We build press lines for can plants and need a loader that takes scroll-cut tinplate sheets off a pallet, one at a time, and steps each sheet through a 45-tonne C-frame press that punches can lids. Today two people lift and guide the sheets; edges cut hands, and a double sheet damages the die. One person should load a pallet and leave the line running.

We will sell 40 a year. The build cost should stay under US$18,000 without the control cabinet, which we supply along with the cell's fence. The shop is indoors, with oily sheets and constant vibration. Maintenance staff must be able to work under a raised load.

| Need | Target or limit |
|---|---|
| Pile | up to 1,000 kg, on skids 60 mm high |
| Sheets | 750 to 1,030 mm wide, 800 to 1,020 mm long, 0.14 to 0.40 mm thick |
| Sheet edges | scrolls 62 mm deep, at 230 mm pitch |
| Loading height | at most 600 mm |
| Press | 120 strokes a minute; steps of 170 mm in 0.3 s |
| Reach over the sheet | 900 mm across, 1,000 mm toward the press |
| Sheet line at the die | 960 mm above the floor |
| Space, moving parts included | 3.3 m long, 2.9 m wide, 1.8 m high |
| Heaviest unit to bring in | 600 kg |
| Supply | 380 V three-phase, motors 5.3 kW in all; air at 6 bar |
| Work under the load | mechanical hold with a full pile (EN 1570-1) |
| Stopping | category 1 (EN 60204-1), sheet still held |
| Hand gaps | 100 mm between moving and fixed parts (ISO 13854) |

**Design reasoning**

**What the brief asks of each station**

A 0.40 mm sheet of 1,030 × 1,020 mm weighs 3.3 kg before its scrolls are cut. The hard cases are the full pile at its lowest, where a lift has the worst leverage, and the 170 mm step. That step asks 4 × 0.17 / 0.3² = 7.6 m/s² and a peak of 1.13 m/s.

**Three units in a line**

1. **Lift, portal and table are separate units.** Each can be brought in alone and anchored. The table's front reaches under the portal's rear ears, which saves floor length.

2. **The pile rises; the pick-up stays at one height.** A fixed pile would need a long cup stroke and a high loading deck. A hydraulic scissor closes to a 300 mm platform, so the deck's roller tops start at 510 mm. Screw posts would stand beside the pallet's way in.

3. **Rollers carry the sheet to the table.** Cups alone would have to travel about 1,540 mm. Here they lift the sheet, push it 150 mm into a nip and return.

**Lifting 1,000 kg from almost flat arms**

4. **Two 63 mm cylinders work between the arm pairs.** The S355 arms are 1,150 mm between pins and 25.4 mm thick. At the lowest point the cylinders push with 3.8 times the load. With about 330 kg of platform, deck and arms, that is 1,330 × 9.81 × 3.8 = 50 kN, or 80 bar on 6,234 mm². Relief is at 140 bar. A 4 l/min pump raises the platform at about 40 mm/s.

5. **Two 30 mm service bolts hold the platform at 860 mm.** They stand in the way of the outer arms. Each takes about 7.2 kN at 32 mm from its sleeve: 230 N m / 2,650 mm³ = 87 MPa in C45. Under the pick-up only the empty deck can rise that far, so the pile must come off first.

6. **Nine 76 mm rollers and a hand-wheeled side shift form the deck.** The shift moves 110 mm on four rail carriages. A motor would add cost for a setting made once a pallet.

**One sheet, never two**

7. **Two 50 mm bellows cups lift the sheet.** At 0.6 bar of vacuum each holds 1,963 mm² × 0.06 MPa = 118 N, seven times the sheet's weight together. Their blocks can be moved along the bar, for narrow sheets. Magnets fan the pile's edge, and a probe behind the nip checks for doubles.

8. **One 0.55 kW gear motor drives both the nip and the draw-off.** At 187 rpm the 80 mm lower roller moves the sheet at 0.78 m/s. A round belt takes the same drive to the lower of two draw-off shafts, which carry the sheet over the clamps. A second motor would cost more and need matching. A switch calls for creep speed as the sheet's tail passes.

**Finding the edge of a scrolled sheet**

9. **A side pad 260 mm long pushes the sheet to a fence.** It is longer than the 230 mm scroll pitch, so it always meets a tip. A suction pad midway between the clamps draws the sheet back until switches see its edge in both throats.

**Stepping at 120 strokes a minute**

10. **The feed slide rides on the cross slide.** Only a light aluminium plate with two clamps then reaches toward the die. With the order reversed, the whole cross slide would have to reach out.

11. **Both axes use 25 mm ball screws with a lead of 50 mm.** The rated speed of 1,250 mm/s needs 1,500 rpm; a 25 mm lead would need 3,000. With thrust pairs at both ends, the cross screw whirls at 9.55 × (4.73 / 1.513)² × √(2,160 / 3.7) = 2,255 rpm. The 5.3 kW limit leaves no room for larger servos, so I keep inertia low: a 32 mm screw would have 2.7 times as much, for stiffness that 1,500 rpm does not need.

12. **Each servo gives 11.5 N m, or 1,300 N at the nut with 90% efficiency.** The cross axis moves an estimated 195 kg, rotating parts included. It needs 195 × 7.6 = 1,480 N in the step, against 3,250 N at peak, and 1,480 × √0.6 = 1,150 N rms: 88% of rating. The lighter feed axis needs about 440 N.

13. **Each clamp grips with 440 × 62 / 72.5 = 376 N.** At a friction of 0.15 on both faces of the sheet, two clamps hold 226 N; the step asks 25 N, and a stop at the feed slide's peak force 3.3 × 3,250 / 58 = 185 N, to be tested with oily sheets.

**Bought parts, cables and hoses**

Bought: power pack, cylinders, gear motor, servos, ball screws, rails, bearings, valves, sensors and energy chains. Leads meet in a terminal box on the portal's left side, with one plug to the cabinet. Two energy chains serve the slides. The clamps' valve rests shut, and their air is taken off ahead of the dump valve, so a stop leaves the sheet held.

**Making 40 a year**

- Frames, plates and lugs: laser-cut or sawn S235, welded in jigs. Casting tools would not pay back.
- Arms with their beams, tubes and ears, and the platform's plate and legs: S355; pin holes are bored before welding on mandrels.
- Rail seats: ground after welding, so they must stand proud and accessible.
- Pins, journals and bearing housings: turned; pins and journal seats ground.
- Guards: folded or rolled 1.9 mm sheet.
- Booms: sawn slotted profile, which lets the back stop be reset.
- Screw housings and caps: one pattern for all four screw ends.

**Assembly and service**

1. Fit the power pack, pin the scissors with their cylinders over it, then hook on the platform.
2. Fit the deck and its rollers.
3. Close the portal's sides round the rollers; join the round belt in place. A new belt goes in the same way.
4. Add beam, motor, chain, guard and pick-up.
5. Fit the table's rails, screws and servos. Tighten the far screw plates only where the screw puts them, then draw up the far lock nuts.
6. Line up, anchor, wire, pipe and prove the stop circuit.

Lift pins have grease nipples; guards unscrew.

**Check against the brief**

| Target | Verdict |
|---|---|
| 1,000 kg pile | Met: 80 of 140 bar at the lowest point; a short, narrow pile stands toward the rear right and puts about 620 kg on one arm's end, so that arm's middle bore bends at 620 × 9.81 × 565 / 16,700 = 206 MPa, and S355 yields at 345 |
| Sheet sizes | Met: sheets come in with their right tips up to 516 mm from the middle, so the scrolls of a 750 mm sheet can bare whatever stands more than 750 − 516 − 62 = 172 mm to the left. The tail switch stands 150 mm to the left; at 380 mm, opposite the double-sheet probe, scrolls could bare it on sheets up to 516 + 380 + 62 = 958 mm. The draw-off wheels reach out to 170 mm; at 220 mm they could miss the scrolls of sheets under 516 + 220 + 62 = 798 mm. The rest met by the settings: fence 743 to 1,037 mm, back stop down to 780 mm, if the pallet is 30 mm shorter than its sheets. To be tested: 0.14 mm sheet, and narrow sheets, which only one of the two magnets reaches |
| Scrolled edges | Met: 260 mm pad on 230 mm pitch |
| Loading height 600 mm | Met: 510 mm |
| 170 mm in 0.3 s, 120 a minute | Met by calculation at 88% of rating; moving mass to be weighed |
| Reach 900 × 1,000 mm | Met: 900 × 1,100 mm |
| Sheet line 960 mm | Met: 961 mm as built, lowered on the levelling feet |
| Space | Met: 2.98 m with the clamps out, 2.56 m wide, about 1.61 m high over the hoses; the wider hand gaps add 0.09 m to length and height, for 3.07 m and 1.70 m |
| Unit of 600 kg | Met by estimate: the table, about 500 kg |
| 380 V, 5.3 kW, 6 bar | Met: motors total 5.25 kW |
| Hold under load | Missed: the two bolts could carry a full pile, but they go in only at full height, which the platform reaches only without its pile. A second pair of bolts must catch the arms lower, where a full pile clears the pick-up; the flatter arms push harder there, so its size has to be worked out |
| Category 1 stop | To be tested |
| 100 mm hand gaps | Missed: 105 mm between strips and portal ears, and 140 mm between the carriage and the portal's sides, since the cross slide travels only the 900 mm asked (1,000 mm would leave 90 mm), but the open clamps pass about 15 mm from the draw-off wheels above them and 65 mm from the round belt's guard, the cross slide's front plate within 87 mm of the portal's rear edges, the feed slide's motor 29 mm from the table's front rail and its belt guard 16 mm from the portal's upper tie, and the side squarer's shelf within 10 mm and the strips' front carrier within 78 mm of the coupling guard. The cups' hangers also stop 31 mm from the top beam's cover, and the feed slide's plate 50 mm from the saddle's end plates and its strikers 30 mm from their buffers; guards for these three have to be worked out. The portal must stand 90 mm higher (15 + 90 = 105). The table and the draw-off must move 90 mm toward the press (16 + 90 = 106), and on the table the front rail 75 mm more (29 + 75 = 104), the shelf 100 mm more (10 + 100 = 110) and the front carrier 25 mm back (78 + 25 = 103); the sheet's longer drop to the table has to be tested |
| US$18,000 | Not costed; served by the hand shift, the single roller motor, shared screw-end parts and laser-cut frames; the parts list must be priced before release |
| Constant vibration | To be tested; screws on the slides, drives and cup bar get thread lock |
| One person, no doubles | To be tested: the push that a full pallet asks on the rollers, and whether the probe catches every double |

The lift has no trip bar or pawl, so it must stand inside the fence. The fence's door and the stop buttons cut the lift's pump and, through the same safety relay, its lowering valve; with the pump alone cut, a sinking platform would sink on. A trip bar under the platform's edge must shut the valve too; how far the bar must yield while the platform stops has to be worked out.

Weak spots still open: where the sheet's tail comes to rest depends on oil and friction; the back squarer's 150 mm stroke has to cover the spread, which trials with oiled and dry sheets must show. The ball screws' 0.05 mm stretch covers only about 3 K of warming over the frame; how warm they run, and what stretch the thrust pairs can bear, has to be worked out. The controller holds the cross slide to its 900 mm; the limit switches trip 53 mm further out, and the slide needs 47 mm to stop, so a fault can narrow its 140 mm hand gap to 140 − 53 − 47 = 40 mm, and the 110 mm before its buffers to 10 mm. The switches must trip 3 mm out, as the feed slide's do, and the portal's sides must stand 10 mm further out (140 − 3 − 47 + 10 = 100) and the buffers 40 mm (110 − 3 − 47 + 40 = 100).

**No hold under a pile, and hands too near the slides**

The lower bolts, the trip bar, the wider hand gaps and the guards still to be worked out are not in the model that follows, and hold up its release.

design.py (build123d, millimetres) builds the pieces and their assembly, and ends with product, the parts list, where each made piece names the folder of its shop programs. Its other words: bodies: what moves as one, the first standing still; joins: how the copies of a body hold; joints: a tree, each at 0 in the pose drawn; stops: copies that meet at the end of a range; loops: pins that close a linkage; couples: gears, screws, belts and cables; springs: their two ends; cables: drawn only; order: each copy with the way it comes from, and how far; show: about six seconds of the product at work; stands: false if it is held, hung or bolted down; mounted: what a wall, door or bench holds; yearly: how many are made in a year; spec: the ratings, loads, sizes and flows of such a product; drives: what moves each axis; tools: tool points with their payload. Part 1 of 7:

FILE: design.py
"""Sheet loader and servo feeder for a can-lid press: scissor lift, roller deck, pick-up portal and indexing table.

x runs to the right, y toward the press, z up; the origin is on the floor under the middle of the platform's front edge.
"""
import math

from build123d import *


def grid(xs, ys, z=0):
    return [(x, y, z) for x in xs for y in ys]


def pair(pitch, middle=0):
    return (middle - pitch / 2, middle + pitch / 2)


def row(count, pitch, middle=0):
    return [middle + (k - (count - 1) / 2) * pitch for k in range(count)]


def square(circle, z=0, x=0, y=0):
    """Four points on a bolt circle."""
    return grid(pair(circle / math.sqrt(2), x), pair(circle / math.sqrt(2), y), z)


# ---------------------------------------------------------------- stock and standards
T2, T3, T5, T6, T8, T10, T13, T16, T19, T25 = 1.9, 3.04, 4.76, 6.35, 7.94, 9.53, 12.7, 15.88, 19.05, 25.4  # sheet and plate
BEND_T2, BEND_T5, BEND_T6, BEND_T8 = 3, 5, 9, 12  # inner radii
PITCH = {3: 0.5, 4: 0.7, 5: 0.8, 6: 1, 8: 1.25, 10: 1.5, 12: 1.75, 20: 2.5}  # ISO metric coarse
CLEAR = {3: 3.4, 4: 4.5, 5: 5.5, 6: 6.6, 8: 9, 10: 11, 12: 13.5}
CAP_HEAD = {3: 5.5, 4: 7, 5: 8.5, 6: 10, 8: 13, 10: 16, 12: 18}  # ISO 4762
BUTTON_HEAD = {4: (7.6, 2.2), 5: (9.5, 2.75), 6: (10.5, 3.3), 8: (14, 4.4)}  # ISO 7380
HEX_HEAD = {6: (10, 4), 8: (13, 5.3)}  # ISO 4017
COUNTERBORE = {6: (11, 6.5), 8: (14, 8.5)}  # diameter and depth, for ISO 4762
SUNK_HEAD = 2.24  # ISO 10642, times the thread
RUN_FIT, PRESS_FIT, SEAT_FIT = 0.04, 0.08, 0.01  # off the shaft, on it, and on a ball bearing's seat
GROUND_OFF = 0.4  # what grinding takes off a welded plate
LEAD_IN = 0.5
ANCHOR_HOLE = 18  # for M16 floor anchors
LOOM_HOLE = 36  # for a cable grommet
SWITCH_D, SWITCH_PITCH, SHORT_SWITCH, LONG_SWITCH, SWITCH_GAP = 12, 1, 30, 60, 1.5  # inductive switches M12 x 1 that see 4 mm
RIGHT, LEFT, BACK, FRONT, UP, DOWN = (1, 0, 0), (-1, 0, 0), (0, 1, 0), (0, -1, 0), (0, 0, 1), (0, 0, -1)
SIDES = (-1, 1)

# ---------------------------------------------------------------- scissor lift
BASE_W, BASE_L, BASE_Y, BASE_H, BASE_WALL, END_BAR = 770, 1240, 650, 75, 6, 10
FLOOR_LUG, FLOOR_LUG_PITCH = 65, 1025
PLATFORM_W, PLATFORM_L, PLATFORM_Z, SKIRT = 1000, 1300, 600, 90
PLATFORM_LOW, PLATFORM_HIGH = 300, 900
ARM_L, ARM_DEPTH, INNER_X, ARM_GAP = 1150, 68, 309, 3.6
OUTER_X = INNER_X + T25 + ARM_GAP
PIN_D, BUSH_D, BUSH_FLANGE, BUSH_LIP, TRACK_ROLLER_D = 30, 36, 46, 3, 69.6
PIN_PLAY, BUSH_CLOSING = 0.2, 0.07  # off the pins, which join frames that are welded on mandrels; a bush's bore closes as it is pressed in
NIPPLE, GREASE_HOLE, GREASE_AT = (8, 1, 5.5), 4, 38  # DIN 71412 A: thread, pitch, length
PIN_NOSE, PIN_HEAD, CLIP_GROOVE, CLIP_T = 13, 5, 28.6, 1.5  # DIN 471, 30
KEEPER_IN, KEEPER_OUT, KEEPER_W, KEEPER_HOLES = 10, 36, 52, [(24, -16), (24, 16)]
PIVOT_Y, PIVOT_Z = 1215, BASE_WALL + TRACK_ROLLER_D / 2  # rear pivots
UNDER_PLATFORM = PLATFORM_Z - T6
TRACK, TRACK_Y, TRACK_X = (80, 40, 4), (40, 440), 283  # the roller has 2.4 of play between the flanges
TOP_PIVOT_DROP = T6 + TRACK[2] + TRACK_ROLLER_D / 2
LOWER_BEAM, LOWER_BEAM_AT = (80, 60, 5), 70  # from the front rollers
UPPER_BEAM, UPPER_BEAM_AT = (60, 80, 8), 68  # ahead of the middle pins
HORN_RIM, HORN_SLOPES = 8, (90, 60)  # the outer arms reach up round the upper beam's ends
TORSION_TUBE, TORSION_AT = (60, 4), 430
EAR_BACK, EAR_NOSE, EAR_H = 37, 40, 56
RAM_X, RAM_D, RAM_ROD, RAM_EYE, RAM_EYE_W, RAM_BARREL, RAM_ROD_L = 200, 73, 35, 56, 45, (52, 302), 270
EAR_X = RAM_EYE_W / 2 + 0.5 + T25 / 2
ROLLER_PIN_GRIP = 2 * T25 + ARM_GAP + 0.1
ROLLER_PIN_L = ROLLER_PIN_GRIP + 5
PACK_Y, PACK_PLATE, PACK_FOOT, PACK_HOLES = 860, (660, 200), 7, grid(pair(82), pair(168))
LIFT_SWITCH_Z, LIFT_SWITCH_REACH = 48, BASE_W / 2 - T6 - OUTER_X - T25 / 2 - SWITCH_GAP
PACK_ENTRY, BASE_EARTH = (950, 36), (1080, 30)
RIB, RIB_X, CROSS_RIB, CROSS_RIB_Y = (80, 40, 4), 434, (50, 50, 3), 880
BOLT_D, BOLT_L, BOLT_TIP_X, BOLT_Y, BOLT_STROKE, BOLT_KNOB_X = 30, 144, 369, 314, 40, 503
SLEEVE, SLEEVE_X, BOLT_KNOB = (45, 7), (372, 515), (32, 16, 30, 20)  # the knob's head, collar, collar length and stud
LEG_X, LEG_Y, LEG_TOP, LEG_TIP, LEG_FOOT, LEG_TAPER = 382, 55, 56, 42, 34, 90
LEG_H = PLATFORM_LOW - T6 - BASE_H
LEG_FOLD = [(0, 0), (0, T6 / 2 - LEG_H), (-LEG_FOOT, T6 / 2 - LEG_H)]
PAD, PAD_X, PAD_Y, PAD_T = (230, 100), 385, (50, 1250), T25 - GROUND_OFF
NAMEPLATE, NAMEPLATE_X, NAMEPLATE_T = (480, 82), -35, 0.91


def arm_angle(platform):
    return math.degrees(math.asin((platform - TOP_PIVOT_DROP - PIVOT_Z) / ARM_L))


def ram_length(platform):
    crossing = math.radians(2 * arm_angle(platform)) + math.atan2(RAM_HEAD[1], -RAM_HEAD[0])
    lever = math.hypot(*RAM_HEAD)
    return math.sqrt(RAM_FOOT[0] ** 2 + lever ** 2 + 2 * RAM_FOOT[0] * lever * math.cos(crossing))


def arm_edge(platform):
    """Where the outer arm's lower edge passes the lift switch."""
    angle = math.radians(arm_angle(platform))
    return round(PIVOT_Y - (ARM_DEPTH / 2 + (LIFT_SWITCH_Z - PIVOT_Z) * math.cos(angle)) / math.sin(angle))


ARM_ANGLE = arm_angle(PLATFORM_Z)
LIFT_SWITCH_Y = arm_edge(PLATFORM_LOW + 10)  # both switches trip 10 before their end
TOP_SWITCH_Y = round(PIVOT_Y - ARM_L * math.cos(math.radians(arm_angle(PLATFORM_HIGH - 10))) + PIN_D / 2 + 5)  # it sees the head of an upper roller's pin
TOP_SWITCH_REACH = INNER_X - T25 / 2 - PIN_HEAD - SWITCH_GAP - TRACK_X - T6
RAM_FOOT = (-ARM_L / 2 + LOWER_BEAM_AT + LOWER_BEAM[0] / 2 + EAR_BACK, 0)  # along and above the inner arms
RAM_HEAD = (-UPPER_BEAM_AT - UPPER_BEAM[0] / 2 - EAR_BACK, ARM_DEPTH / 2 + UPPER_BEAM[1] / 2 + 4)  # along and above the outer arms
CROSSING = (0, PIVOT_Y - ARM_L / 2 * math.cos(math.radians(ARM_ANGLE)), (PIVOT_Z + PLATFORM_Z - TOP_PIVOT_DROP) / 2)

# ---------------------------------------------------------------- roller deck and its side shift
DECK_SHIFT, DECK_TRAVEL = -50, 110
RAIL_20 = dict(w=20, h=17.5, screw=5, sink=(9.5, 8.5), car=(77.5, 44, 30), holes=(36, 32), clear=4.6)  # profile rail, size 20
RAIL_PITCH, DECK_RAIL_L, DECK_RAIL_HOLES, DECK_CAR_X = 60, 200, 4, 380
DECK_STOP_X = DECK_CAR_X - DECK_TRAVEL / 2 - RAIL_20["car"][0] / 2 - CAP_HEAD[8] / 2
DECK_RAIL_X, DECK_STOP_Y = 387, 17
ADAPTOR, ADAPTOR_REACH, ADAPTOR_HOLES, TAB_L = (80, 70), 95, grid(pair(50), [75]), 45
ADAPTOR_Z = PLATFORM_Z + PAD_T + RAIL_20["car"][2]
DECK_Z = ADAPTOR_Z + T10
DECK_BEAM, DECK_TUBE, DECK_CHANNEL, DECK_CHANNEL_L = (100, 50, 4), (40, 50, 3), (80, 40, 6), 1260
DECK_INSIDE = PLATFORM_W - 2 * DECK_CHANNEL[1]
DECK_TOP = DECK_Z + DECK_BEAM[1]
ROLLER_D, ROLLER_WALL, ROLLER_GAP, ROLLER_COUNT, ROLLER_PITCH, ROLLER_Y, ROLLER_RISE = 76, 3, 7, 9, 145, 638, 57  # back stop and cups stand over gaps between the rollers
BEARING_6204, AXLE_D, AXLE_SEAT, ROLLER_LIP = (20, 47, 14), 21, 24, 2
ROLLER_YS = row(ROLLER_COUNT, ROLLER_PITCH, ROLLER_Y)
ROLLER_TOP = DECK_TOP + ROLLER_RISE + ROLLER_D / 2
SHIFT_Y, SHIFT_Z, SHIFT_D, SHIFT_LEAD, SHIFT_JOURNAL = 625, 635, 20, 4, 14  # Tr20 x 4
SHIFT_BLOCK, SHIFT_BLOCK_X, SHIFT_BLOCK_HOLES = (30, 80, 53), -473, grid([0], pair(60))
SHIFT_NUT_X, SHIFT_NUT, SHIFT_NUT_HOLES = -350, (32, 54, 8, 36), grid(pair(43), [0])
SPOT = 1.5  # set screws stand this deep in the shift screw's journal
HANDWHEEL_D, HANDWHEEL_X, COLLAR = 125, -590, (30, 14)
PALLET_STOP, PALLET_STOP_H = 100, 125
SWITCH_TAB, SWITCH_REACH = (24, 40, 15), 12  # width, length, the switch from the end; its face from the tab
PALLET_SWITCH_GAP = 4  # under the middle runner: the pump runs only with the pallet within 15 of its stops

# ---------------------------------------------------------------- the load
RUNNER, RUNNER_PITCH, BOARD, PALLET_W, PALLET_X, PALLET_Y = (55, 45), 390, (95, 15), 1030, -60, (335, 1300)
SHEET_W, SHEET_Y, PILE_H, PILE_X, SCROLL_DEPTH, SCROLL_PITCH = 1030, (307, 1327), 100, -20, 62, 230
PILE_Z = ROLLER_TOP + RUNNER[1] + BOARD[1]

# ---------------------------------------------------------------- portal
PORTAL_W, SIDE_FRONT, SIDE_REAR, SIDE_KNEE = 1500, 1290, 1620, 930
PORTAL_OUT = PORTAL_W / 2 + T16
FOOT_X, FOOT_Y, ANCHOR_X = (735, 815), (1205, 1630), 790
WALL_Y, WALL_Z, APRON_TOP, APRON_LIP, APRON_END = 1335, (40, 910), 1000, 45, 215
TIE, TIE_ZS, TIE_BOLTS = (25, 60), (90, 910), 32
TIE_Y = WALL_Y + T2 + TIE[0] / 2
WALL_SCREW_XS, APRON_SCREW_XS, APRON_END_SCREWS, SEAM_GAP = row(4, 440), row(3, 480), pair(70), 15
APRON_END_X = (PORTAL_W - APRON_END) / 2
APRON_SCREWS = [*APRON_SCREW_XS, *[s * APRON_END_X + x for s in SIDES for x in APRON_END_SCREWS]]
APRON_FOLD = [(T2 / 2, 0), (T2 / 2, APRON_TOP - WALL_Z[1]), (APRON_LIP, APRON_TOP - WALL_Z[1] + APRON_LIP - T2 / 2)]
FANNER, FANNER_X, FANNER_HOLES, FANNER_LEAD = (120, 40, 47), 355, 80, (7, 20)  # they reach through the apron
FANNER_Y, FANNER_SETTING, WASHER_M6 = SHEET_Y[1] + 1.5 + FANNER[1] / 2, 11, (17, 6.4, 3)  # set 1.5 from the pile in wide holes; DIN 6340
WINDOW, WINDOW_Z = (FANNER[0] + 2, FANNER[2] + 2), (TIE[1] + FANNER[2]) / 2  # in the apron
BEAM_Z, BEAM_Y, KNOB_X, KNOB_Z, KNOB_D = (1160, 1340), (1352, 1572), (PORTAL_W - T25) / 2, 1250, 52
BEAM_MID, UNDER_BEAM_TOP = sum(BEAM_Y) / 2, BEAM_Z[1] - T16
BEAM_BOLTS = [(y, z) for y in pair(160, BEAM_MID) for z in pair(100, KNOB_Z)]
COVER_TOP_XS = pair(940)
COVER_SCREWS = [(s * KNOB_X, z) for s in SIDES for z in pair(130, KNOB_Z)] + [(x, UNDER_BEAM_TOP + T16 / 2) for x in COVER_TOP_XS]
NIP_Y, NIP_Z, FEED_D, FEED_WALL, FEED_L, PINCH_D = 1420, 1055, 80, 5, 1410, 90
FEED_Z, PINCH_Z = NIP_Z - FEED_D / 2, NIP_Z + PINCH_D / 2
BEARING_6205, JOURNAL_PLUG, JOURNAL_NECK, JOURNAL_SEAT = (25, 52, 15), 60, 32, 757
WAVE_SPRING = (BEARING_6205[1], 44, 4)
FEED_HOUSING, FEED_PILOT, FEED_FLANGE, FEED_BOLTS = 100, 66, 10, 84
LEVER, LEVER_PIVOT, LEVER_REAR, LEVER_NOSE, NIP_LIFT = (40, 60), 1512, 1545, 1385, 5
LEVER_IN = PORTAL_W / 2 - ARM_GAP - LEVER[0]
LEVER_X = LEVER_IN + LEVER[0] / 2
SPRING_Y, SPRING_D, SPRING_WIRE, SPRING_POCKET, SPRING_FREE, NIP_STOP_Y = 1456, 20, 3, 15, 52, 1400
SPRING_COILS = 8
SPRING_X, NIP_BUFFER, BUFFER_STUD = LEVER_X, (20, BEAM_Z[0] - PINCH_Z - LEVER[1] / 2 - NIP_LIFT), 7.5
SPRING_L = BEAM_Z[0] - PINCH_Z - LEVER[1] / 2 + SPRING_POCKET
# Behind the feed rollers a chute and a pair of draw-off shafts carry the sheet over the clamps. As its tail passes the tail switch they slow from 0.8 to 0.2 m/s,
# so that it comes to rest 50 to 80 beyond the jaws' throats, oiled or dry; the back squarer fetches it from up to 150.
# The shafts stand closer than their wheels, and so bow like springs: 29 N on each pair of wheels.
DRAW_Y, DRAW_D, DRAW_WHEEL, DRAW_WHEEL_X, DRAW_SQUEEZE, DRAW_HUB, DRAW_SEAT = 1870, 25, (50, 40), 150, 2, (40, 14), 22
DRAW_BUSH, DRAW_EAR, DRAW_PULLEY_DS, ROUND_BELT = (32, 39, 3.5, 20), (30, 32), (76, 44), 5  # ISO 2795
DRAW_PLAY, DRAW_PRESS, DRAW_LEAD_IN = 0.2, 0.04, 1.5  # of this play, pressing takes 0.04 and the shaft's bow 0.07
EXIT_BAR, EXIT_Y, CHUTE_Z, CHUTE_W, CHUTE_Y, CHUTE_DROP = (60, 25), 1520, NIP_Z - 2, 1100, (1462, 1484, DRAW_Y - 18), 12
DRAW_ZS, DRAW_END = pair(DRAW_WHEEL[0] - DRAW_SQUEEZE, CHUTE_Z), PORTAL_W / 2 - DRAW_BUSH[2] - 0.6
EXIT_Z, CHUTE_SCREW_XS, PROBE_X, PROBE_D = CHUTE_Z - T3 - EXIT_BAR[1] / 2, row(6, 200), 380, 22
TAIL_X = -150  # the scrolls of a 750 sheet can bare all beyond -172, for the draw-off wheels too
TROUGH_FOLD, TROUGH_DEPTH, TROUGH_TOP, TROUGH_BOLTS = [(1373, 1026), (1373, 962), (1903, 997), (1903, 1060)], 30, 1060, [(1600, 1020), (1780, 1028)]  # round the belt
TROUGH_ROOF_Y = (LEVER_REAR + 3, DRAW_Y - DRAW_HUB[0] / 2 - 3)
PROBE_SINK = 0.5  # its face, and the tail switch's, under the chute's
TAIL_SWITCH_REACH = EXIT_BAR[1] + T3 - PROBE_SINK - T6
CHUTE_FOLD = [(y - EXIT_Y, T3 / 2 - drop) for y, drop in zip(CHUTE_Y, (CHUTE_DROP, 0, 0))]
TIE_SCREWS = [(TIE_Y, v) for z in TIE_ZS for v in pair(TIE_BOLTS, z)] + [(y, EXIT_Z) for y in pair(TIE_BOLTS, EXIT_Y)]
MOTOR_Y, MOTOR_Z, GEAR_X, GEAR_D, MOTOR_D, MOTOR_X = 1462, 1438, (652, 768), 170, 132, 440
MOTOR_FEET, SHAFT_D, SHAFT_END, KEY, KEY_X, KEY_DEPTH = grid((672, 742), pair(150, MOTOR_Y)), 24, 850, (28, 8, 7), 830, 4  # DIN 6885
MOTOR_SEAT, MOTOR_BASE = BEAM_Z[1] + T3, (98, 176)  # on a shim that sets the chain's slack: 84 links want centres of 425
CHAIN_PITCH, SPROCKET_TEETH, SPROCKET_X, SPROCKET_L, TOOTH_W = 12.7, 17, 814, 32, 7  # ISO 606 08B
SPROCKET_D = CHAIN_PITCH / math.sin(math.pi / SPROCKET_TEETH)
GUARD_X, GUARD_Y, GUARD_Z, GUARD_R, HOOD_R, HOOD_X = 872, (1328, 1596), (890, 1385), 30, 80, 804
GUARD_IN, HOOD_FLOOR_X, HOOD_BACK_W = PORTAL_OUT + T2, GEAR_X[1] + 8, 2 * HOOD_R - 1
BAND_FOLD = [(GUARD_Y[0] + T2 / 2, GUARD_Z[1] - T2), (GUARD_Y[0] + T2 / 2, GUARD_Z[0] + T2 / 2), (GUARD_Y[1] - T2 / 2, GUARD_Z[0] + T2 / 2), (GUARD_Y[1] - T2 / 2, GUARD_Z[1] - T2)]
GUARD_BOLTS, GUARD_SPACER, HOOD_SCREWS = [(1530, 960), (1385, 1250)], (16, 3), pair(50, MOTOR_Y)

# ---------------------------------------------------------------- boom, back stop and pick-up
WASHER_M8 = (16, 8.4, 1.6)  # ISO 7089
CELL, SLOT_LIP, SLOT_NUT, SLOT_TONGUE, CORE_D, PROFILE_CAP = 40, 3, (20, 15, 6), 2, 6.8, 4  # slot-8 profile system
SIDE_ARM, SIDE_ARM_Y, SIDE_ARM_Z, SIDE_ARM_BOLTS, EYE_Y = 60, 1145, 890, (1302, 1323), 1290
EYE_Z = PILE_Z + PILE_H + 10  # the light beam meets the fanned edges of the top sheets
BOOM_X, BOOM_Y, BOOM_BOLTS = 115, (580, BEAM_Y[1]), (1385, 1540)
BOOM_TOP = BEAM_Z[1] + CELL
HEAD_X, HEAD_Y, HEAD_BOLTS, HEAD_TIE_YS = BOOM_X + CELL / 2, (344, 810), (620, 780), (360, 700)
TIE_SETTINGS = [HEAD_TIE_YS[0] + k * CELL for k in range(7)]
HOLDER, HOLDER_BOLTS, HOLDER_X, HOLDER_AHEAD = (110, 100, 25), 80, 8, 15
HOLDER_HOLES, HOLDER_FRONT = grid(pair(66), [-40]), (-18, -HOLDER_AHEAD - HOLDER[1] / 2, HOLDER[2] / 2)  # two tapped holes on top, a hexagon screw in front
BLADE_W, BLADE_X, BLADE_Y, BLADE_Z, BLADE_FLANGE, BLADE_BOLTS = 70, -12, 296, 910, 90, 30
BLADE_PAD, BLADE_PAD_Z, BLADE_SCREWS = 100, 1018, grid(pair(BLADE_BOLTS), [BLADE_Y + 50])
HOLDER_Z = BOOM_TOP - HOLDER[2]
BLADE_FLARE = (25, 54)  # its foot leads a pile in that lies short of the stops
BLADE_FOLD = [(T8 / 2 - BLADE_FLARE[0], BLADE_Z - HOLDER_Z), (T8 / 2, BLADE_Z + BLADE_FLARE[1] - HOLDER_Z), (T8 / 2, -T8 / 2), (BLADE_FLANGE, -T8 / 2)]
BRIDGE_X, BRIDGE_Y, BRIDGE_BOLTS = (-235, 120), (820, 1112), grid(pair(2 * BOOM_X - CELL), (905, 1045))
BRIDGE_TOP = BOOM_TOP + T10
PUSHER = dict(w=112, h=48, body=187, stroke=150, gap=2, plate=12, guide=20, guides=78, rod=16, screw=6, feet=grid(pair(38), (-25, -155)), front=grid(pair(80), (14, 34)))  # bore 32
BAR_D, BAR_L, BAR_Y, BAR_Z, CUP_PITCH = 25, 1110, 1146, 1480, 720
BAR_BLOCK, BAR_BLOCK_Z, BAR_POST_W, SLIT, PINCH_BOLT_Z = (52, 40), (-52, 43), 26, 2, 28
PUSHER_Y = BAR_Y - BAR_BLOCK[1] / 2 - PUSHER["plate"] - PUSHER["gap"]
HANGER, HANGER_Z, HANGER_BOLTS = (60, 34, 3), (1155, 1466), grid(pair(38), (-27, -45))
CUP_STROKE, CUP_BARREL, CUP_NOSE, CUP_ROD = 100, (28, 170), (22, 22), (10, 22, 28)  # ISO 6432, bore 25
CUP_D, CUP_H, CUP_STEM, CUP_Z = 50, 27, (20, 48), NIP_Z
CUP_SEAT = HANGER_Z[0] + T13
NOSE_NUT, NOSE_HOLE = (27, 6), 22.5  # ISO 6432
EJECTOR, EJECTOR_XS, EJECTOR_Y, FILTER = (19, 70, 52), row(3, 21, -122), 858, (19, 52)
REGULATOR, REGULATOR_XS = (22, 60, 34), pair(30, -195)  # they leave the cups 0.8 bar, 40 N each, to come down with
PILE_SWITCH_AT, PILE_SWITCH_REACH = (0, 835), 25  # it looks down from the bridge, and trips with the pile's top at 1020
STAND_X, STAND_Y, STAND_H, STAND_BOLTS = (-230, -110), (985, 1040), 170, grid((-210, -135), [1020])
STAND_FOLD = [(STAND_Y[0] + T5 / 2, STAND_H), (STAND_Y[0] + T5 / 2, T5 / 2), (STAND_Y[1], T5 / 2)]
MANIFOLD, MANIFOLD_Z, MANIFOLD_BOLTS = (112, 50, 70), 1520, pair(100, sum(STAND_X) / 2)

# ---------------------------------------------------------------- electrics and air
BOARD_SIZE, BOARD_AT, BOARD_HOLES, STANDOFF_H = (160, 70, 1.6), (-400, 1250), grid(pair(150), pair(60)), 10
DETECTOR, DETECTOR_AT, DETECTOR_HOLES = (100, 75, 55), (-170, 1250), pair(112)
TERMINAL_BOX, BOX_AT, BOX_HOLES, INLET_HOLES = (260, 260, 120), (1445, 350), grid(pair(280), pair(220)), grid(pair(32), pair(130))
GLAND, GLAND_PITCH = (22, 22), 30  # across flats, length
BOX_WALL, INLET_FLANGE, INLET_WINDOW, TERMINALS = 1.5, 14, (35, 112), (180, 60, 64)
TOP_GLANDS, FOOT_GLANDS = [(x, 30) for x in row(8, GLAND_PITCH)], [(x, (65, 100)[k % 2]) for k, x in enumerate(row(15, GLAND_PITCH / 2))]  # along and out from the box's back
STOP_AT, STOP_HOLES, AIR_AT, AIR_HOLES = (1400, 800), pair(84), (1540, 700), pair(64)
LOOM_X, SIDE_HOLE_AT, EARTH_AT = -560, (1375, 620), (1595, 140)

TABLE_L, TABLE_Y, TABLE_SPAN, TABLE_TOP, POST_X = 2390, 2200, 1000, 750, 875
TOP_RAIL, LOW_RAIL, LOW_RAIL_Z, TABLE_LEG, LEG_BOTTOM = (100, 150, 5), (100, 80, 4), 202, (100, 100, 5), 110
LEG_AT = (TABLE_L - TABLE_LEG[0]) / 2
UNDER_RAIL = TABLE_TOP - TOP_RAIL[1]
FOOT_PAD, LEVEL_FOOT, LEVEL_STEM = (130, 40), 80, 20
FOOT_PAD_REACH, PAD_ANCHORS = 125, grid([95], pair(70))  # outward, so that drill and socket pass the leg
FOOT_DISC, FOOT_BOLTS, FOOT_NUT = 8, grid(pair(60), [0]), (30, 10)  # ISO 4035
BUTTON_PLATE, BUTTON_Y = (110, 70), 1850  # a stop button at each end of the table
RAIL_25 = dict(w=23, h=22, screw=6, sink=(11, 9), car=(84, 48, 40), holes=(35, 35), clear=5.5)  # profile rail, size 25
CROSS_TRAVEL, CROSS_RAIL_L, CROSS_RAIL_HOLES, CROSS_CAR_X, SEAT_W, SEAT_T = 900, 1620, 27, 170, 40, 9.1
FEED_TRAVEL, FEED_RAIL_L, FEED_RAIL_HOLES, FEED_RAIL_X, FEED_CAR_YS = 1100, 1380, 23, 110, (1550, 1655)
SPINDLE_D, SPINDLE_LEAD, SPINDLE_TIP, BALL_NUT, BALL_NUT_BOLTS = 25, 50, 17, (47, 74, 12, 57), 60  # ball screw 25 x 50
NUT_HOUSING, NUT_HOUSING_HOLES = (80, 80, 60), grid(pair(60), pair(44))
BEARING_7204, SCREW_HOUSING, SCREW_PILOT, SCREW_FLANGE, SCREW_BOLTS, SCREW_NOTCH, LOCK_NUT = (20, 47, 14), 90, 60, 10, 76, 28, (32, 9.6)  # GUK 20 x 1
CAP_TONGUE, THRUST_FACE = (44, 63), SCREW_FLANGE + 0.3  # a thrust pair stands proud of its housing, so that the cap clamps it even at its narrowest
HUB_KEYS, HUB_KEY_AT = {17: (20, 5, 5, 3), 22: (20, 6, 6, 3.5)}, 38  # DIN 6885, by shaft: length, width, height, depth in the shaft
THRUST_SEAT, LOCK_THREAD, TIP_END = THRUST_FACE - 2 * BEARING_7204[2], (THRUST_FACE - 2, 20), 52
SERVO, SERVO_SPIGOT, SERVO_BOLTS, SERVO_SHAFT, SERVO_FLANGE = (130, 180), 110, 145, (22, 55), 12
COUPLING, PULLEY_D, PULLEY_HUBS, BELT_W, BELT_AT, BELT_CENTRES = (55, 66), 57, (0, 12), 25, 26, 140
MOTOR_PLATE, MOTOR_PLATE_Z, MOTOR_PLATE_BOLTS, BELT_SETTING, JACK_XS = 160, (-212, -5), grid(pair(128), (-20, -52)), 4, pair(90)  # the setting is each way
UPRIGHT_W, UPRIGHT_TOP, CROSS_BUFFER, FEED_BUFFER, BUFFER_AT, FEED_BUFFER_AT = 150, 92, (50, 45), (40, 35), (45, 70), (63, 20)
SWITCH_PAST, CROSS_PAST, FEED_RUN_OUT = 3, 53, 30  # from the end of the feed slide's and the cross slide's range to its limit switch, and to the feed slide's buffer
UPRIGHT_X = 760  # leaves the cross slide 110 from the end of its range to the buffer
DRIVE_TIE, BRACKET, BRACKET_BOLTS, BRACKET_DOWELS = (100, 60, 5), (100, 220), grid(pair(64), pair(184)), grid([0], pair(184))
BRACKET_X, BRACKET_Z, BRACKET_T, BRACKET_DOWEL = UPRIGHT_X + BRACKET[0] / 2, UNDER_RAIL + DRIVE_TIE[1] + PAD_T, T19 - GROUND_OFF, (8, 32)
SERVO_TOP, TABLE_EARTH, BELT_GUARD_SCREWS = SERVO[0] / 2 + 5, (-55, -25), grid(pair(236), [20])
COUPLING_FOLD = [(s * (UPRIGHT_W + T2) / 2, z) for s, z in ((-1, -55), (-1, SERVO_TOP + 5), (1, SERVO_TOP + 5), (1, -55))]
BELT_FOLD, BELT_GUARD_Z = [(-130, T2 / 2), (-84, T2 / 2), (-84, 62), (84, 62), (84, T2 / 2), (130, T2 / 2)], (-218, 65.5)
ROOF_SCREWS = grid(pair(70), [-T19 / 2])
CROSS_SEAT = TABLE_TOP + SEAT_T
UPRIGHT_FOOT = BRACKET_Z + 2 - CROSS_SEAT
SADDLE_Z, SADDLE_T = CROSS_SEAT + RAIL_25["car"][2], T13 - GROUND_OFF
SADDLE_PLATE, SADDLE_BEAM, SADDLE_Y, SHELF_Y, SHELF_X = (440, 97), (50, 50, 4), (1460, 2845), 2335, 620
SADDLE_MID, SADDLE_L = sum(SADDLE_Y) / 2, SADDLE_Y[1] - SADDLE_Y[0] + 2 * T19
SADDLE_HALF, SADDLE_INSIDE = FEED_RAIL_X + SADDLE_BEAM[0] / 2, FEED_RAIL_X - SADDLE_BEAM[0] / 2
SADDLE_END_YS, SADDLE_END_LOW, END_SCREW_X, END_SCREW_SINK = (SADDLE_Y[0] - T19 / 2, SADDLE_Y[1] + T19 / 2), (-66, -50), 101, 9
SHELF_TOP = SADDLE_Z + SADDLE_T
SHELF_Z = SHELF_TOP - T13
FEED_SEAT = SHELF_TOP + SADDLE_BEAM[1] + SEAT_T
CARRIAGE_Z = FEED_SEAT + RAIL_25["car"][2]
# Half of the carriage plate: narrow where it moves between the portal's sides, with an arm that takes each clamp out past the table to the die
CARRIAGE_HALF = [(160, 1510), (160, 1640), (220, 1680), (220, 1820), (160, 1820), (160, 1720), (135, 1695)]
FEED_NUT_Y = 1562
STRIKER, STRIKER_BOLTS = (40, 60, 40), pair(30)
STRIKER_FACES = (SADDLE_Y[0] + FEED_BUFFER[1] + FEED_RUN_OUT, SADDLE_Y[1] - FEED_BUFFER[1] - FEED_RUN_OUT - FEED_TRAVEL)
STRIKER_YS = (STRIKER_FACES[0] + STRIKER[1] / 2, STRIKER_FACES[1] - STRIKER[1] / 2)
CLAMP_Z = CARRIAGE_Z + T16
SHEET_Z = CLAMP_Z + 35
# The outer strips and the fence begin 100 behind the portal's ears, so that a hand is not sheared between them (ISO 13854)
INNER_STRIP, INNER_STRIP_XS, STRIP, OUTER_STRIP_XS, OUTER_STRIP_Y, FENCE_X, FENCE_H = (20, 25), pair(240), 16, [-460, -310, 310, 460], (2005, 2865), -563, 35
STRIP_Z, OUTER_STRIP_Z = SHEET_Z - INNER_STRIP[1], SHEET_Z - STRIP
POST_D, FENCE_OUTMOST, FENCE_NEAREST = 20, -570, -275  # the fence's settings, for sheets of 1035 to 745
OUTRIGGER, OUTRIGGER_YS = (1180, 50), (2020, 2600)
CLAMP_X, JAW_PIVOT, JAW_TAIL, JAW_RISE, JAW_PIN, CLAMP_BOLTS, GRIP_PAD = 190, 1782, 62, 47, 8, (-10, 16), (10, 10, 8)
JAW_LINE, JAW_THROAT, JAW_TIP, JAW_NOSE, JAW_RAMP = SHEET_Z - 1 - CLAMP_Z - JAW_RISE, 66, 78, 98, 9  # from the pivot; the ramp lifts an edge that sags
FORK_Z, JAW_TIP_T, GRIP_AT, CLAMP_DOWEL = (-12.5, 10), 7, JAW_TIP - 0.5 - GRIP_PAD[0] / 2, (6, 24)
JAW_SWITCH, JAW_SWITCH_Y = (10, 28, 16), JAW_PIVOT + JAW_THROAT + 4  # they see the sheet's edge when it lies in the throats
JAW_SWITCH_SCREWS = [(y, INNER_STRIP[1] - SWITCH_GAP - JAW_SWITCH[2] + 5) for y in pair(14, JAW_SWITCH_Y)]
CLAMP_CYLINDER, CLAMP_STROKE, CLAMP_ROD, CLAMP_FEET, FORK_PIN = (45, 44), 8, 20, 34, 6  # compact, bore 32; 2 of its stroke of 10 are left to squeeze with
SQUARER = dict(w=64, h=33, body=73, stroke=40, gap=2, plate=8, guide=10, guides=46, rod=8, screw=4, feet=grid(pair(22), (-12, -58)), front=grid(pair(26), [16.5]))  # bore 16
SQUARE_X, SQUARE_PAD, SQUARE_STAND, STAND_SCREWS = 532, (260, 28), (70, 60), grid(pair(40), pair(30))
SQUARE_Z = SHEET_Z - SQUARER["h"] / 2 + 4
# The back squarer lies midway between the jaws, and so seats the sheet's edge in both
PULLER = dict(w=58, h=20, body=215, stroke=150, gap=2, plate=8, guide=8, guides=26, screw=4, sink=(8, 6), feet=grid(pair(46), (-45, -165)), front=grid(pair(40), [6]))
PULL_Y, PULL_POST, PULL_CUP, PULL_PORT = 2085, (58, 30, 16), (40, 15), 10.5
PULL_TOP = SHEET_Z + 1 - PULL_CUP[1] - STRIP_Z  # the pad's lip stands 1 over the strips
PULL_BRIDGE_YS = [PULL_Y - y for _, y, _ in PULLER["feet"][:2]]
SHELF_VALVES_X, SHELF_EJECTOR_X, SADDLE_EARTH = 270, 275, (192, SHELF_Y + 25)
# Energy chains: outside width and height, radius, length of an end bracket, its floor, its screws and their pitch
CROSS_CHAIN, TRAY, TRAY_Y, CROSS_CHAIN_X = dict(w=73, h=35, r=100, end=60, floor=4, screw=5, pitch=30), (90, 40, 3), 2530, -10
FEED_CHAIN, FEED_TRAY, FEED_TRAY_X, FEED_CHAIN_Y = dict(w=28, h=19, r=38, end=24, floor=3, screw=4, pitch=12), (40, 15, 2), 63, 1642
FEED_TRAY_L, FEED_TRAY_YS, FEED_CHAIN_FOOT = 730, (2465, 2019), FEED_CHAIN_Y + FEED_TRAVEL / 2  # the left one for the chain, the right one for the servo's leads
CAR_REACH = CROSS_TRAVEL / 2 + CROSS_CAR_X + RAIL_25["car"][0] / 2 - 13  # of a cross carriage's steel body
CROSS_SWITCH_XS = (-CAR_REACH - CROSS_PAST, 30 - CAR_REACH, CAR_REACH + CROSS_PAST)  # limit, home, limit; the limits trip 57 ahead of the buffers
FEED_SWITCH_YS = (STRIKER_FACES[0] - SWITCH_PAST, STRIKER_FACES[0] + 25, STRIKER_FACES[1] + FEED_TRAVEL + SWITCH_PAST)


# ================================================================ features that many pieces share
def on(point, way=UP, x=None):
    """A place whose z axis points along way."""
    return Plane(point, x_dir=x, z_dir=way).location


def side(x, y=0, z=0):
    """A place for a plate that stands lengthwise: its x runs toward the press, its y up."""
    return on((x, y, z), RIGHT, BACK)


def across(y, x=0, z=0):
    """A place for a plate that stands across: its x runs to the right, its y up, its z toward the loading end."""
    return on((x, y, z), FRONT, RIGHT)


def block(xs, ys, zs, mode=Mode.ADD):
    with Locations((sum(xs) / 2, sum(ys) / 2, sum(zs) / 2)):
        Box(abs(xs[1] - xs[0]), abs(ys[1] - ys[0]), abs(zs[1] - zs[0]), mode=mode)


def boss(d, length, way, points, mode=Mode.ADD):
    with Locations(*[on(p, way) for p in points]):
        Cylinder(d / 2, length, align=(Align.CENTER, Align.CENTER, Align.MIN), mode=mode)


def holes(d, depth, face, points):
    """Holes from points on a face that looks along face."""
    boss(d, depth, -Vector(face), points, Mode.SUBTRACT)


def bores(d, depth, face, points):
    """Through holes that fit a pin, bush or pilot, with a lead-in at both ends."""
    holes(d, depth, face, points)
    with Locations(*[place for p in points for place in (on(p, -Vector(face)), on(Vector(p) - Vector(face) * depth, face))]):
        Cone(d / 2 + LEAD_IN, d / 2 - LEAD_IN, 2 * LEAD_IN, align=(Align.CENTER, Align.CENTER, Align.MIN), mode=Mode.SUBTRACT)


def blind_threads(d, depth, face, points, pitch=None):
    """Blind tapped holes, drilled three pitches deeper than the thread."""
    pitch = pitch or PITCH[d]
    holes(d, depth, face, points)
    holes(round(d - pitch + 0.001, 1), depth + 3 * pitch, face, points)


def sunk_holes(d, depth, face, points):
    """Holes for countersunk screws."""
    holes(CLEAR[d], depth, face, points)
    with Locations(*[on(p, -Vector(face)) for p in points]):
        Cone(SUNK_HEAD * d / 2, d / 2, (SUNK_HEAD - 1) * d / 2, align=(Align.CENTER, Align.CENTER, Align.MIN), mode=Mode.SUBTRACT)


def counterbores(d, sink, depth, face, points):
    """Holes for cap screws whose heads lie in a recess of sink: (diameter, depth)."""
    holes(CLEAR[d], depth, face, points)
    holes(*sink, face, points)


def outline(points, *corners):
    """A flat outline; corners are (radius, numbers of the points that it rounds)."""
    with BuildSketch() as s:
        with BuildLine():
            Polyline(*points, close=True)
        make_face()
        for radius, numbers in corners:
            fillet([s.vertices().sort_by_distance((*points[k], 0))[0] for k in numbers], radius)
    return Sketch([f if f.normal_at().Z > 0 else -f for f in s.faces()])


def rectangle(xs, ys, radius=0):
    with BuildSketch() as s:
        with Locations((sum(xs) / 2, sum(ys) / 2)):
            Rectangle(abs(xs[1] - xs[0]), abs(ys[1] - ys[0]))
        if radius:
            fillet(s.vertices(), radius)
    return s.sketch


def box_section(w, h, wall):
    """Hollow section with corners of 1.5 walls."""
    with BuildSketch() as s:
        RectangleRounded(w, h, 1.5 * wall)
        RectangleRounded(w - 2 * wall, h - 2 * wall, 0.5 * wall, mode=Mode.SUBTRACT)
    return s.sketch


def ring_section(d, bore):
    with BuildSketch() as s:
        Circle(d / 2)
        Circle(bore / 2, mode=Mode.SUBTRACT)
    return s.sketch


def channel_section(w, h, wall):
    """Channel with its back on the x axis."""
    with BuildSketch() as s:
        Rectangle(w, h, align=(Align.CENTER, Align.MIN))
        with Locations((0, wall)):
            Rectangle(w - 2 * wall, h, align=(Align.CENTER, Align.MIN), mode=Mode.SUBTRACT)
    return s.sketch


def bent_section(points, thickness, radius):
    """The edge of a folded sheet: points are the corners of its middle line, radius is the inner one."""
    with BuildSketch() as s:
        with BuildLine() as middle:
            FilletPolyline(*points, radius=radius + thickness / 2)
        line = middle.wire()
        for edge in line.edges():
            sweep(Edge.make_line(*[edge @ 0 + (edge % 0).cross(Vector(UP)) * way * thickness / 2 for way in SIDES]), edge)
    return Sketch([f if f.normal_at().Z > 0 else -f for f in s.faces()])


def turned(steps):
    """Half section of a round piece about z, from (diameter, z) corners."""
    return Plane.XZ * outline([(d / 2, z) for d, z in steps])


def belt_section(ds, centres, inner, outer):
    """A closed loop round two wheels of diameters ds, at the origin and at centres along x."""
    lean = (ds[0] - ds[1]) / 2 / centres
    with BuildSketch() as s:
        for off, mode in ((outer, Mode.ADD), (inner, Mode.SUBTRACT)):
            first, second = (d / 2 + off for d in ds)
            a, b = ([(x + r * lean, way * r * math.sqrt(1 - lean ** 2)) for way in SIDES] for x, r in ((0, first), (centres, second)))
            with BuildLine():
                Line(a[0], b[0])
                ThreePointArc(b[0], (centres + second, 0), b[1])
                Line(b[1], a[1])
                ThreePointArc(a[1], (-first, 0), a[0])
            make_face(mode=mode)
    return s.sketch


# ================================================================ standard parts
def make_screw(name):
    standard, d, length = SCREWS[name]
    with BuildPart() as p:
        if standard == "ISO4762":
            top = d
            revolve(turned([(0, -length), (d - 1, -length), (d, 0.5 - length), (d, 0), (CAP_HEAD[d], 0), (CAP_HEAD[d], 0.9 * d), (CAP_HEAD[d] - 0.2 * d, d), (0, d)]), Axis.Z)
        elif standard == "ISO7380":
            head, top = BUTTON_HEAD[d]
            revolve(turned([(0, -length), (d, -length), (d, 0), (head, 0), (head, 0.15 * top), (0.85 * head, 0.55 * top), (0.45 * head, top), (0, top)]), Axis.Z)
        elif standard == "ISO10642":
            top = 0
            revolve(turned([(0, -length), (d, -length), (d, (1 - SUNK_HEAD) * d / 2), (SUNK_HEAD * d, 0), (0, 0)]), Axis.Z)
        else:
            top = 0
            revolve(turned([(0, -length), (d - 1, -length), (d, 0.5 - length), (d, 0), (0, 0)]), Axis.Z)
        if standard == "ISO4017":
            with BuildSketch():
                RegularPolygon(HEX_HEAD[d][0] / 2, 6, major_radius=False)
            extrude(amount=HEX_HEAD[d][1])
        else:
            with BuildSketch(Plane.XY.offset(top)):
                RegularPolygon({"ISO4762": 0.45, "ISO4026": 0.28}.get(standard, 0.33) * d, 6)
            extrude(amount=-0.4 * d, mode=Mode.SUBTRACT)
    return p.part


def make_ring(d, bore, width):
    """A bearing's ring, a spacer or a nut, on z = 0."""
    with BuildPart() as p:
        extrude(ring_section(d, bore), width)
    return p.part


def make_dowel(d, length):
    with BuildPart() as p:
        boss(d, length, UP, [(0, 0, 0)])
    return p.part


def make_inner_ring(bearing):
    bore, _, width = bearing
    return make_ring(bore + 8.6, bore, width)


def make_outer_ring(bearing):
    """With the balls and seals."""
    bore, d, width = bearing
    return make_ring(d, bore + 8.7, width)


def make_earth_stud():
    """Its ring lug bears on z = 0."""
    with BuildPart() as p:
        boss(6, 8, DOWN, [(0, 0, 0)])
        boss(12, 2, UP, [(0, 0, 0)])
        with BuildSketch(Plane.XY.offset(2)):
            RegularPolygon(5, 6, major_radius=False)
        extrude(amount=4)
    return p.part


def make_nipple():
    """Its hexagon bears on z = 0."""
    d, _, length = NIPPLE
    with BuildPart() as p:
        revolve(turned([(0, -length), (d, -length), (d, 0), (6, 0), (6, 3.5), (4.5, 5), (6.5, 7), (4, 9.5), (0, 9.5)]), Axis.Z)
        with BuildSketch():
            RegularPolygon(4.5, 6, major_radius=False)
        extrude(amount=3)
    return p.part


def make_proximity_switch(length, reach=0):
    """The sensing face is at z = -reach; the lock nut, which sets it, bears on z = T6."""
    with BuildPart() as p:
        boss(SWITCH_D, length, UP, [(0, 0, -reach)])
        with BuildSketch(Plane.XY.offset(T6)):
            RegularPolygon(8.5, 6, major_radius=False)
        extrude(amount=4)
    return p.part


# ================================================================ lift base
def make_base_angle(switches=False):
    """Along y; the corner is at the origin, and the foot points to +x."""
    with BuildPart() as p:
        extrude(Plane.XZ * outline([(0, 0), (BASE_H, 0), (BASE_H, BASE_WALL), (BASE_WALL, BASE_WALL), (BASE_WALL, BASE_H), (0, BASE_H)]), BASE_L / 2 - END_BAR, both=True)
        if switches:
            holes(SWITCH_D, BASE_WALL, LEFT, [(0, LIFT_SWITCH_Y - BASE_Y, LIFT_SWITCH_Z)])
            holes(LOOM_HOLE, BASE_WALL, LEFT, [(0, PACK_ENTRY[0] - BASE_Y, PACK_ENTRY[1])])
            holes(6, BASE_WALL, LEFT, [(0, BASE_EARTH[0] - BASE_Y, BASE_EARTH[1])])
    return p.part


def make_switch_angle():
    return make_base_angle(switches=True)


def make_end_bar():
    with BuildPart() as p:
        Box(BASE_W, END_BAR, BASE_H)
    return p.part


def make_floor_lug():
    with BuildPart() as p:
        extrude(outline([(0, -FLOOR_LUG / 2), (FLOOR_LUG, -FLOOR_LUG / 2), (FLOOR_LUG, FLOOR_LUG / 2), (0, FLOOR_LUG / 2)], (5, (1, 2))), T10)
        holes(ANCHOR_HOLE, T10, UP, [(FLOOR_LUG / 2 + 4, 0, T10)])
    return p.part


def keeper_threads(x, z, way=1):
    """Two M8 through a 25 plate beside the pin at x, on the side that way names."""
    holes(8, T25, UP, [(x + way * u, v, z) for u, v in KEEPER_HOLES])


def make_base_lug():
    """The pin is at the origin."""
    rear, foot = BASE_Y + BASE_L / 2 - END_BAR - PIVOT_Y, BASE_WALL - PIVOT_Z
    with BuildPart() as p:
        extrude(outline([(-60, foot), (rear, foot), (rear, ARM_DEPTH / 2), (-42, ARM_DEPTH / 2)], (12, [3])), T25 / 2, both=True)
        bores(PIN_D, T25, UP, [(0, 0, T25 / 2)])
        keeper_threads(0, T25 / 2, -1)
    return p.part


def make_pack_plate():
    with BuildPart() as p:
        extrude(rectangle(pair(PACK_PLATE[0]), pair(PACK_PLATE[1]), 3), T10)
        holes(8, T10, UP, [(x, y, T10) for x, y, _ in PACK_HOLES])
    return p.part

def make_power_pack():
    """Motor to the left, valve block in the middle, tank to the right."""
    with BuildPart() as p:
        extrude(rectangle(pair(110), pair(190), 6), PACK_FOOT)
        block(pair(56), pair(100), (PACK_FOOT, 150))
        boss(150, 235, LEFT, [(-28, 0, 88)])
        boss(140, 210, RIGHT, [(28, 0, 88)])
        fillet(p.edges().filter_by(GeomType.CIRCLE).group_by(Axis.X)[0] + p.edges().filter_by(GeomType.CIRCLE).group_by(Axis.X)[-1], 15)
        block((-180, -100), (60, 112), pair(70, 88))  # terminal box
        boss(22, 16, LEFT, [(-180, 94, 88)])  # its gland
        boss(36, 30, UP, [(170, 0, 148)])  # filler cap
        boss(30, 50, FRONT, [(0, -50, 125)])  # lowering valve
        boss(18, 20, FRONT, [(x, -50, 60) for x in pair(28)])  # G3/8 ports
        holes(CLEAR[8], PACK_FOOT, DOWN, PACK_HOLES)
    return p.part


# ================================================================ scissors
def make_inner_arm():
    with BuildPart() as p:
        with BuildSketch():
            SlotCenterToCenter(ARM_L, ARM_DEPTH)
        extrude(amount=T25 / 2, both=True)
        bores(PIN_D, T25, UP, grid(row(3, ARM_L / 2), [0], T25 / 2))
        keeper_threads(0, T25 / 2, -1)
        keeper_threads(ARM_L / 2, T25 / 2, -1)
    return p.part


def make_outer_arm():
    """The upper beam is let in between the horns of both arms, and welded all round."""
    (front, rear), edge = pair(UPPER_BEAM[0] + 2 * HORN_RIM, -UPPER_BEAM_AT), ARM_DEPTH / 2
    top, ahead, behind = edge + UPPER_BEAM[1] + HORN_RIM, front - HORN_SLOPES[0], rear + HORN_SLOPES[1]
    with BuildPart() as p:
        with BuildSketch():
            SlotCenterToCenter(ARM_L, ARM_DEPTH)
            add(outline([(ahead - edge, 0), (behind + edge, 0), (behind + edge, edge), (behind, edge), (rear, top), (front, top), (ahead, edge), (ahead - edge, edge)],
                        (40, (3, 6)), (12, (4, 5))))
        extrude(amount=T25 / 2, both=True)
        bores(PIN_D, T25, UP, [(-ARM_L / 2, 0, T25 / 2)])
        bores(BUSH_D, T25, UP, grid((0, ARM_L / 2), [0], T25 / 2))
    return p.part


def make_box_tube(section, length, plane=Plane.YZ):
    """A sawn hollow section, centred on the origin; along x unless another plane is given."""
    with BuildPart() as p:
        extrude(plane * box_section(*section), length / 2, both=True)
    return p.part


def make_round_tube(d, wall, length):
    with BuildPart() as p:
        extrude(Plane.YZ * ring_section(d, d - 2 * wall), length / 2, both=True)
    return p.part


def make_lower_beam():
    return make_box_tube(LOWER_BEAM, 2 * INNER_X - T25)


def make_upper_beam():
    return make_box_tube(UPPER_BEAM, 2 * OUTER_X - T25)


def make_inner_tube():
    return make_round_tube(*TORSION_TUBE, 2 * INNER_X - T25)


def make_outer_tube():
    return make_round_tube(*TORSION_TUBE, 2 * OUTER_X - T25)


def make_ear():
    with BuildPart() as p:
        extrude(outline([(-EAR_BACK, -EAR_H / 2), (EAR_NOSE, -EAR_H / 2), (EAR_NOSE, EAR_H / 2), (-EAR_BACK, EAR_H / 2)], (10, (1, 2))), T25 / 2, both=True)
        bores(PIN_D, T25, UP, [(0, 0, T25 / 2)])
        keeper_threads(0, T25 / 2)
    return p.part


def grease_way(end, face, outlet):
    """In a pin about z: from the nipple in the end that looks along face, to the bush at z = outlet."""
    d, pitch, length = NIPPLE
    holes(d, length + 2.5, face, [(0, 0, end)])
    holes(d - pitch, abs(end - outlet) + GREASE_HOLE, face, [(0, 0, end)])
    holes(GREASE_HOLE, PIN_D / 2, RIGHT, [(PIN_D / 2, 0, outlet)])


def kept_pin(length, outlet):
    """A pin whose keeper plate lies on z = 0, on its +x side."""
    d = PIN_D - PIN_PLAY
    with BuildPart() as p:
        revolve(turned([(0, -length), (d - 2, -length), (d, 1 - length), (d, PIN_NOSE - 1), (d - 2, PIN_NOSE), (0, PIN_NOSE)]), Axis.Z)
        block((KEEPER_IN, PIN_D), pair(PIN_D), (-0.1, T6 + 0.1), Mode.SUBTRACT)
        grease_way(PIN_NOSE, UP, -outlet)
    return p.part


def make_pivot_pin():
    return kept_pin(2 * T25 + ARM_GAP, GREASE_AT)


def make_ram_pin():
    return kept_pin(2 * EAR_X + T25, EAR_X + T25 / 2)


def make_keeper():
    with BuildPart() as p:
        extrude(rectangle((KEEPER_IN, KEEPER_OUT), pair(KEEPER_W), 3), T6)
        holes(CLEAR[8], T6, UP, [(u, v, T6) for u, v in KEEPER_HOLES])
    return p.part


def make_roller_pin():
    """The head bears on z = 0."""
    d, groove = PIN_D - PIN_PLAY, -ROLLER_PIN_GRIP
    with BuildPart() as p:
        revolve(turned([(0, PIN_HEAD), (PIN_D + 8, PIN_HEAD), (PIN_D + 10, PIN_HEAD - 1), (PIN_D + 10, 0), (d, 0), (d, groove), (CLIP_GROOVE, groove),
                        (CLIP_GROOVE, groove - CLIP_T - 0.1), (d, groove - CLIP_T - 0.1), (d, 1 - ROLLER_PIN_L), (d - 2, -ROLLER_PIN_L), (0, -ROLLER_PIN_L)]), Axis.Z)
        grease_way(-ROLLER_PIN_L, DOWN, -T25 / 2)
    return p.part


def make_circlip():
    with BuildPart() as p:
        extrude(ring_section(37, CLIP_GROOVE), CLIP_T)
        block((0, 20), pair(5), (0, CLIP_T), Mode.SUBTRACT)
    return p.part


def make_bush():
    """The flange bears on z = 0. It is bored over size by as much as it closes when it is pressed in, and needs no reaming."""
    d, bore = BUSH_D + PRESS_FIT, PIN_D + BUSH_CLOSING
    with BuildPart() as p:
        revolve(turned([(bore + 1, BUSH_LIP), (BUSH_FLANGE, BUSH_LIP), (BUSH_FLANGE, 0), (d, 0), (d, -24), (d - 1, -25), (bore, -25), (bore, BUSH_LIP - LEAD_IN)]), Axis.Z)
    return p.part


def make_track_roller():
    with BuildPart() as p:
        extrude(ring_section(TRACK_ROLLER_D, BUSH_D), T25 / 2, both=True)
        chamfer(p.edges().filter_by(GeomType.CIRCLE), 1)
    return p.part


def make_ram_barrel():
    """Along x from its eye; the port looks along +z."""
    with BuildPart() as p:
        extrude(outline([(-RAM_EYE / 2, -RAM_EYE / 2), (RAM_BARREL[0], -RAM_EYE / 2), (RAM_BARREL[0], RAM_EYE / 2), (-RAM_EYE / 2, RAM_EYE / 2)], (RAM_EYE / 2 - 1, (0, 3))),
                RAM_EYE_W / 2, both=True)
        boss(RAM_D, RAM_BARREL[1] - RAM_BARREL[0], RIGHT, [(RAM_BARREL[0], 0, 0)])
        boss(20, 24, UP, [(RAM_BARREL[0] + 16, 0, RAM_D / 2 - 6)])  # G3/8 port with hose-burst valve
        holes(RAM_ROD + 0.1, RAM_BARREL[1] - RAM_BARREL[0] - 15, RIGHT, [(RAM_BARREL[1], 0, 0)])
        holes(PIN_D, RAM_EYE_W, UP, [(0, 0, RAM_EYE_W / 2)])
    return p.part


def make_ram_rod():
    """Along -x from its eye."""
    with BuildPart() as p:
        Cylinder(RAM_EYE / 2, RAM_EYE_W)
        boss(RAM_ROD, RAM_ROD_L, LEFT, [(0, 0, 0)])
        holes(PIN_D, RAM_EYE_W, UP, [(0, 0, RAM_EYE_W / 2)])
    return p.part


# ================================================================ platform
def make_platform_plate():
    with BuildPart() as p:
        extrude(rectangle(pair(PLATFORM_W), (0, PLATFORM_L), 2), T6)
        holes(6, T6, UP, [(SHIFT_BLOCK_X + x, SHIFT_Y + y, T6) for x, y, _ in SHIFT_BLOCK_HOLES])
    return p.part
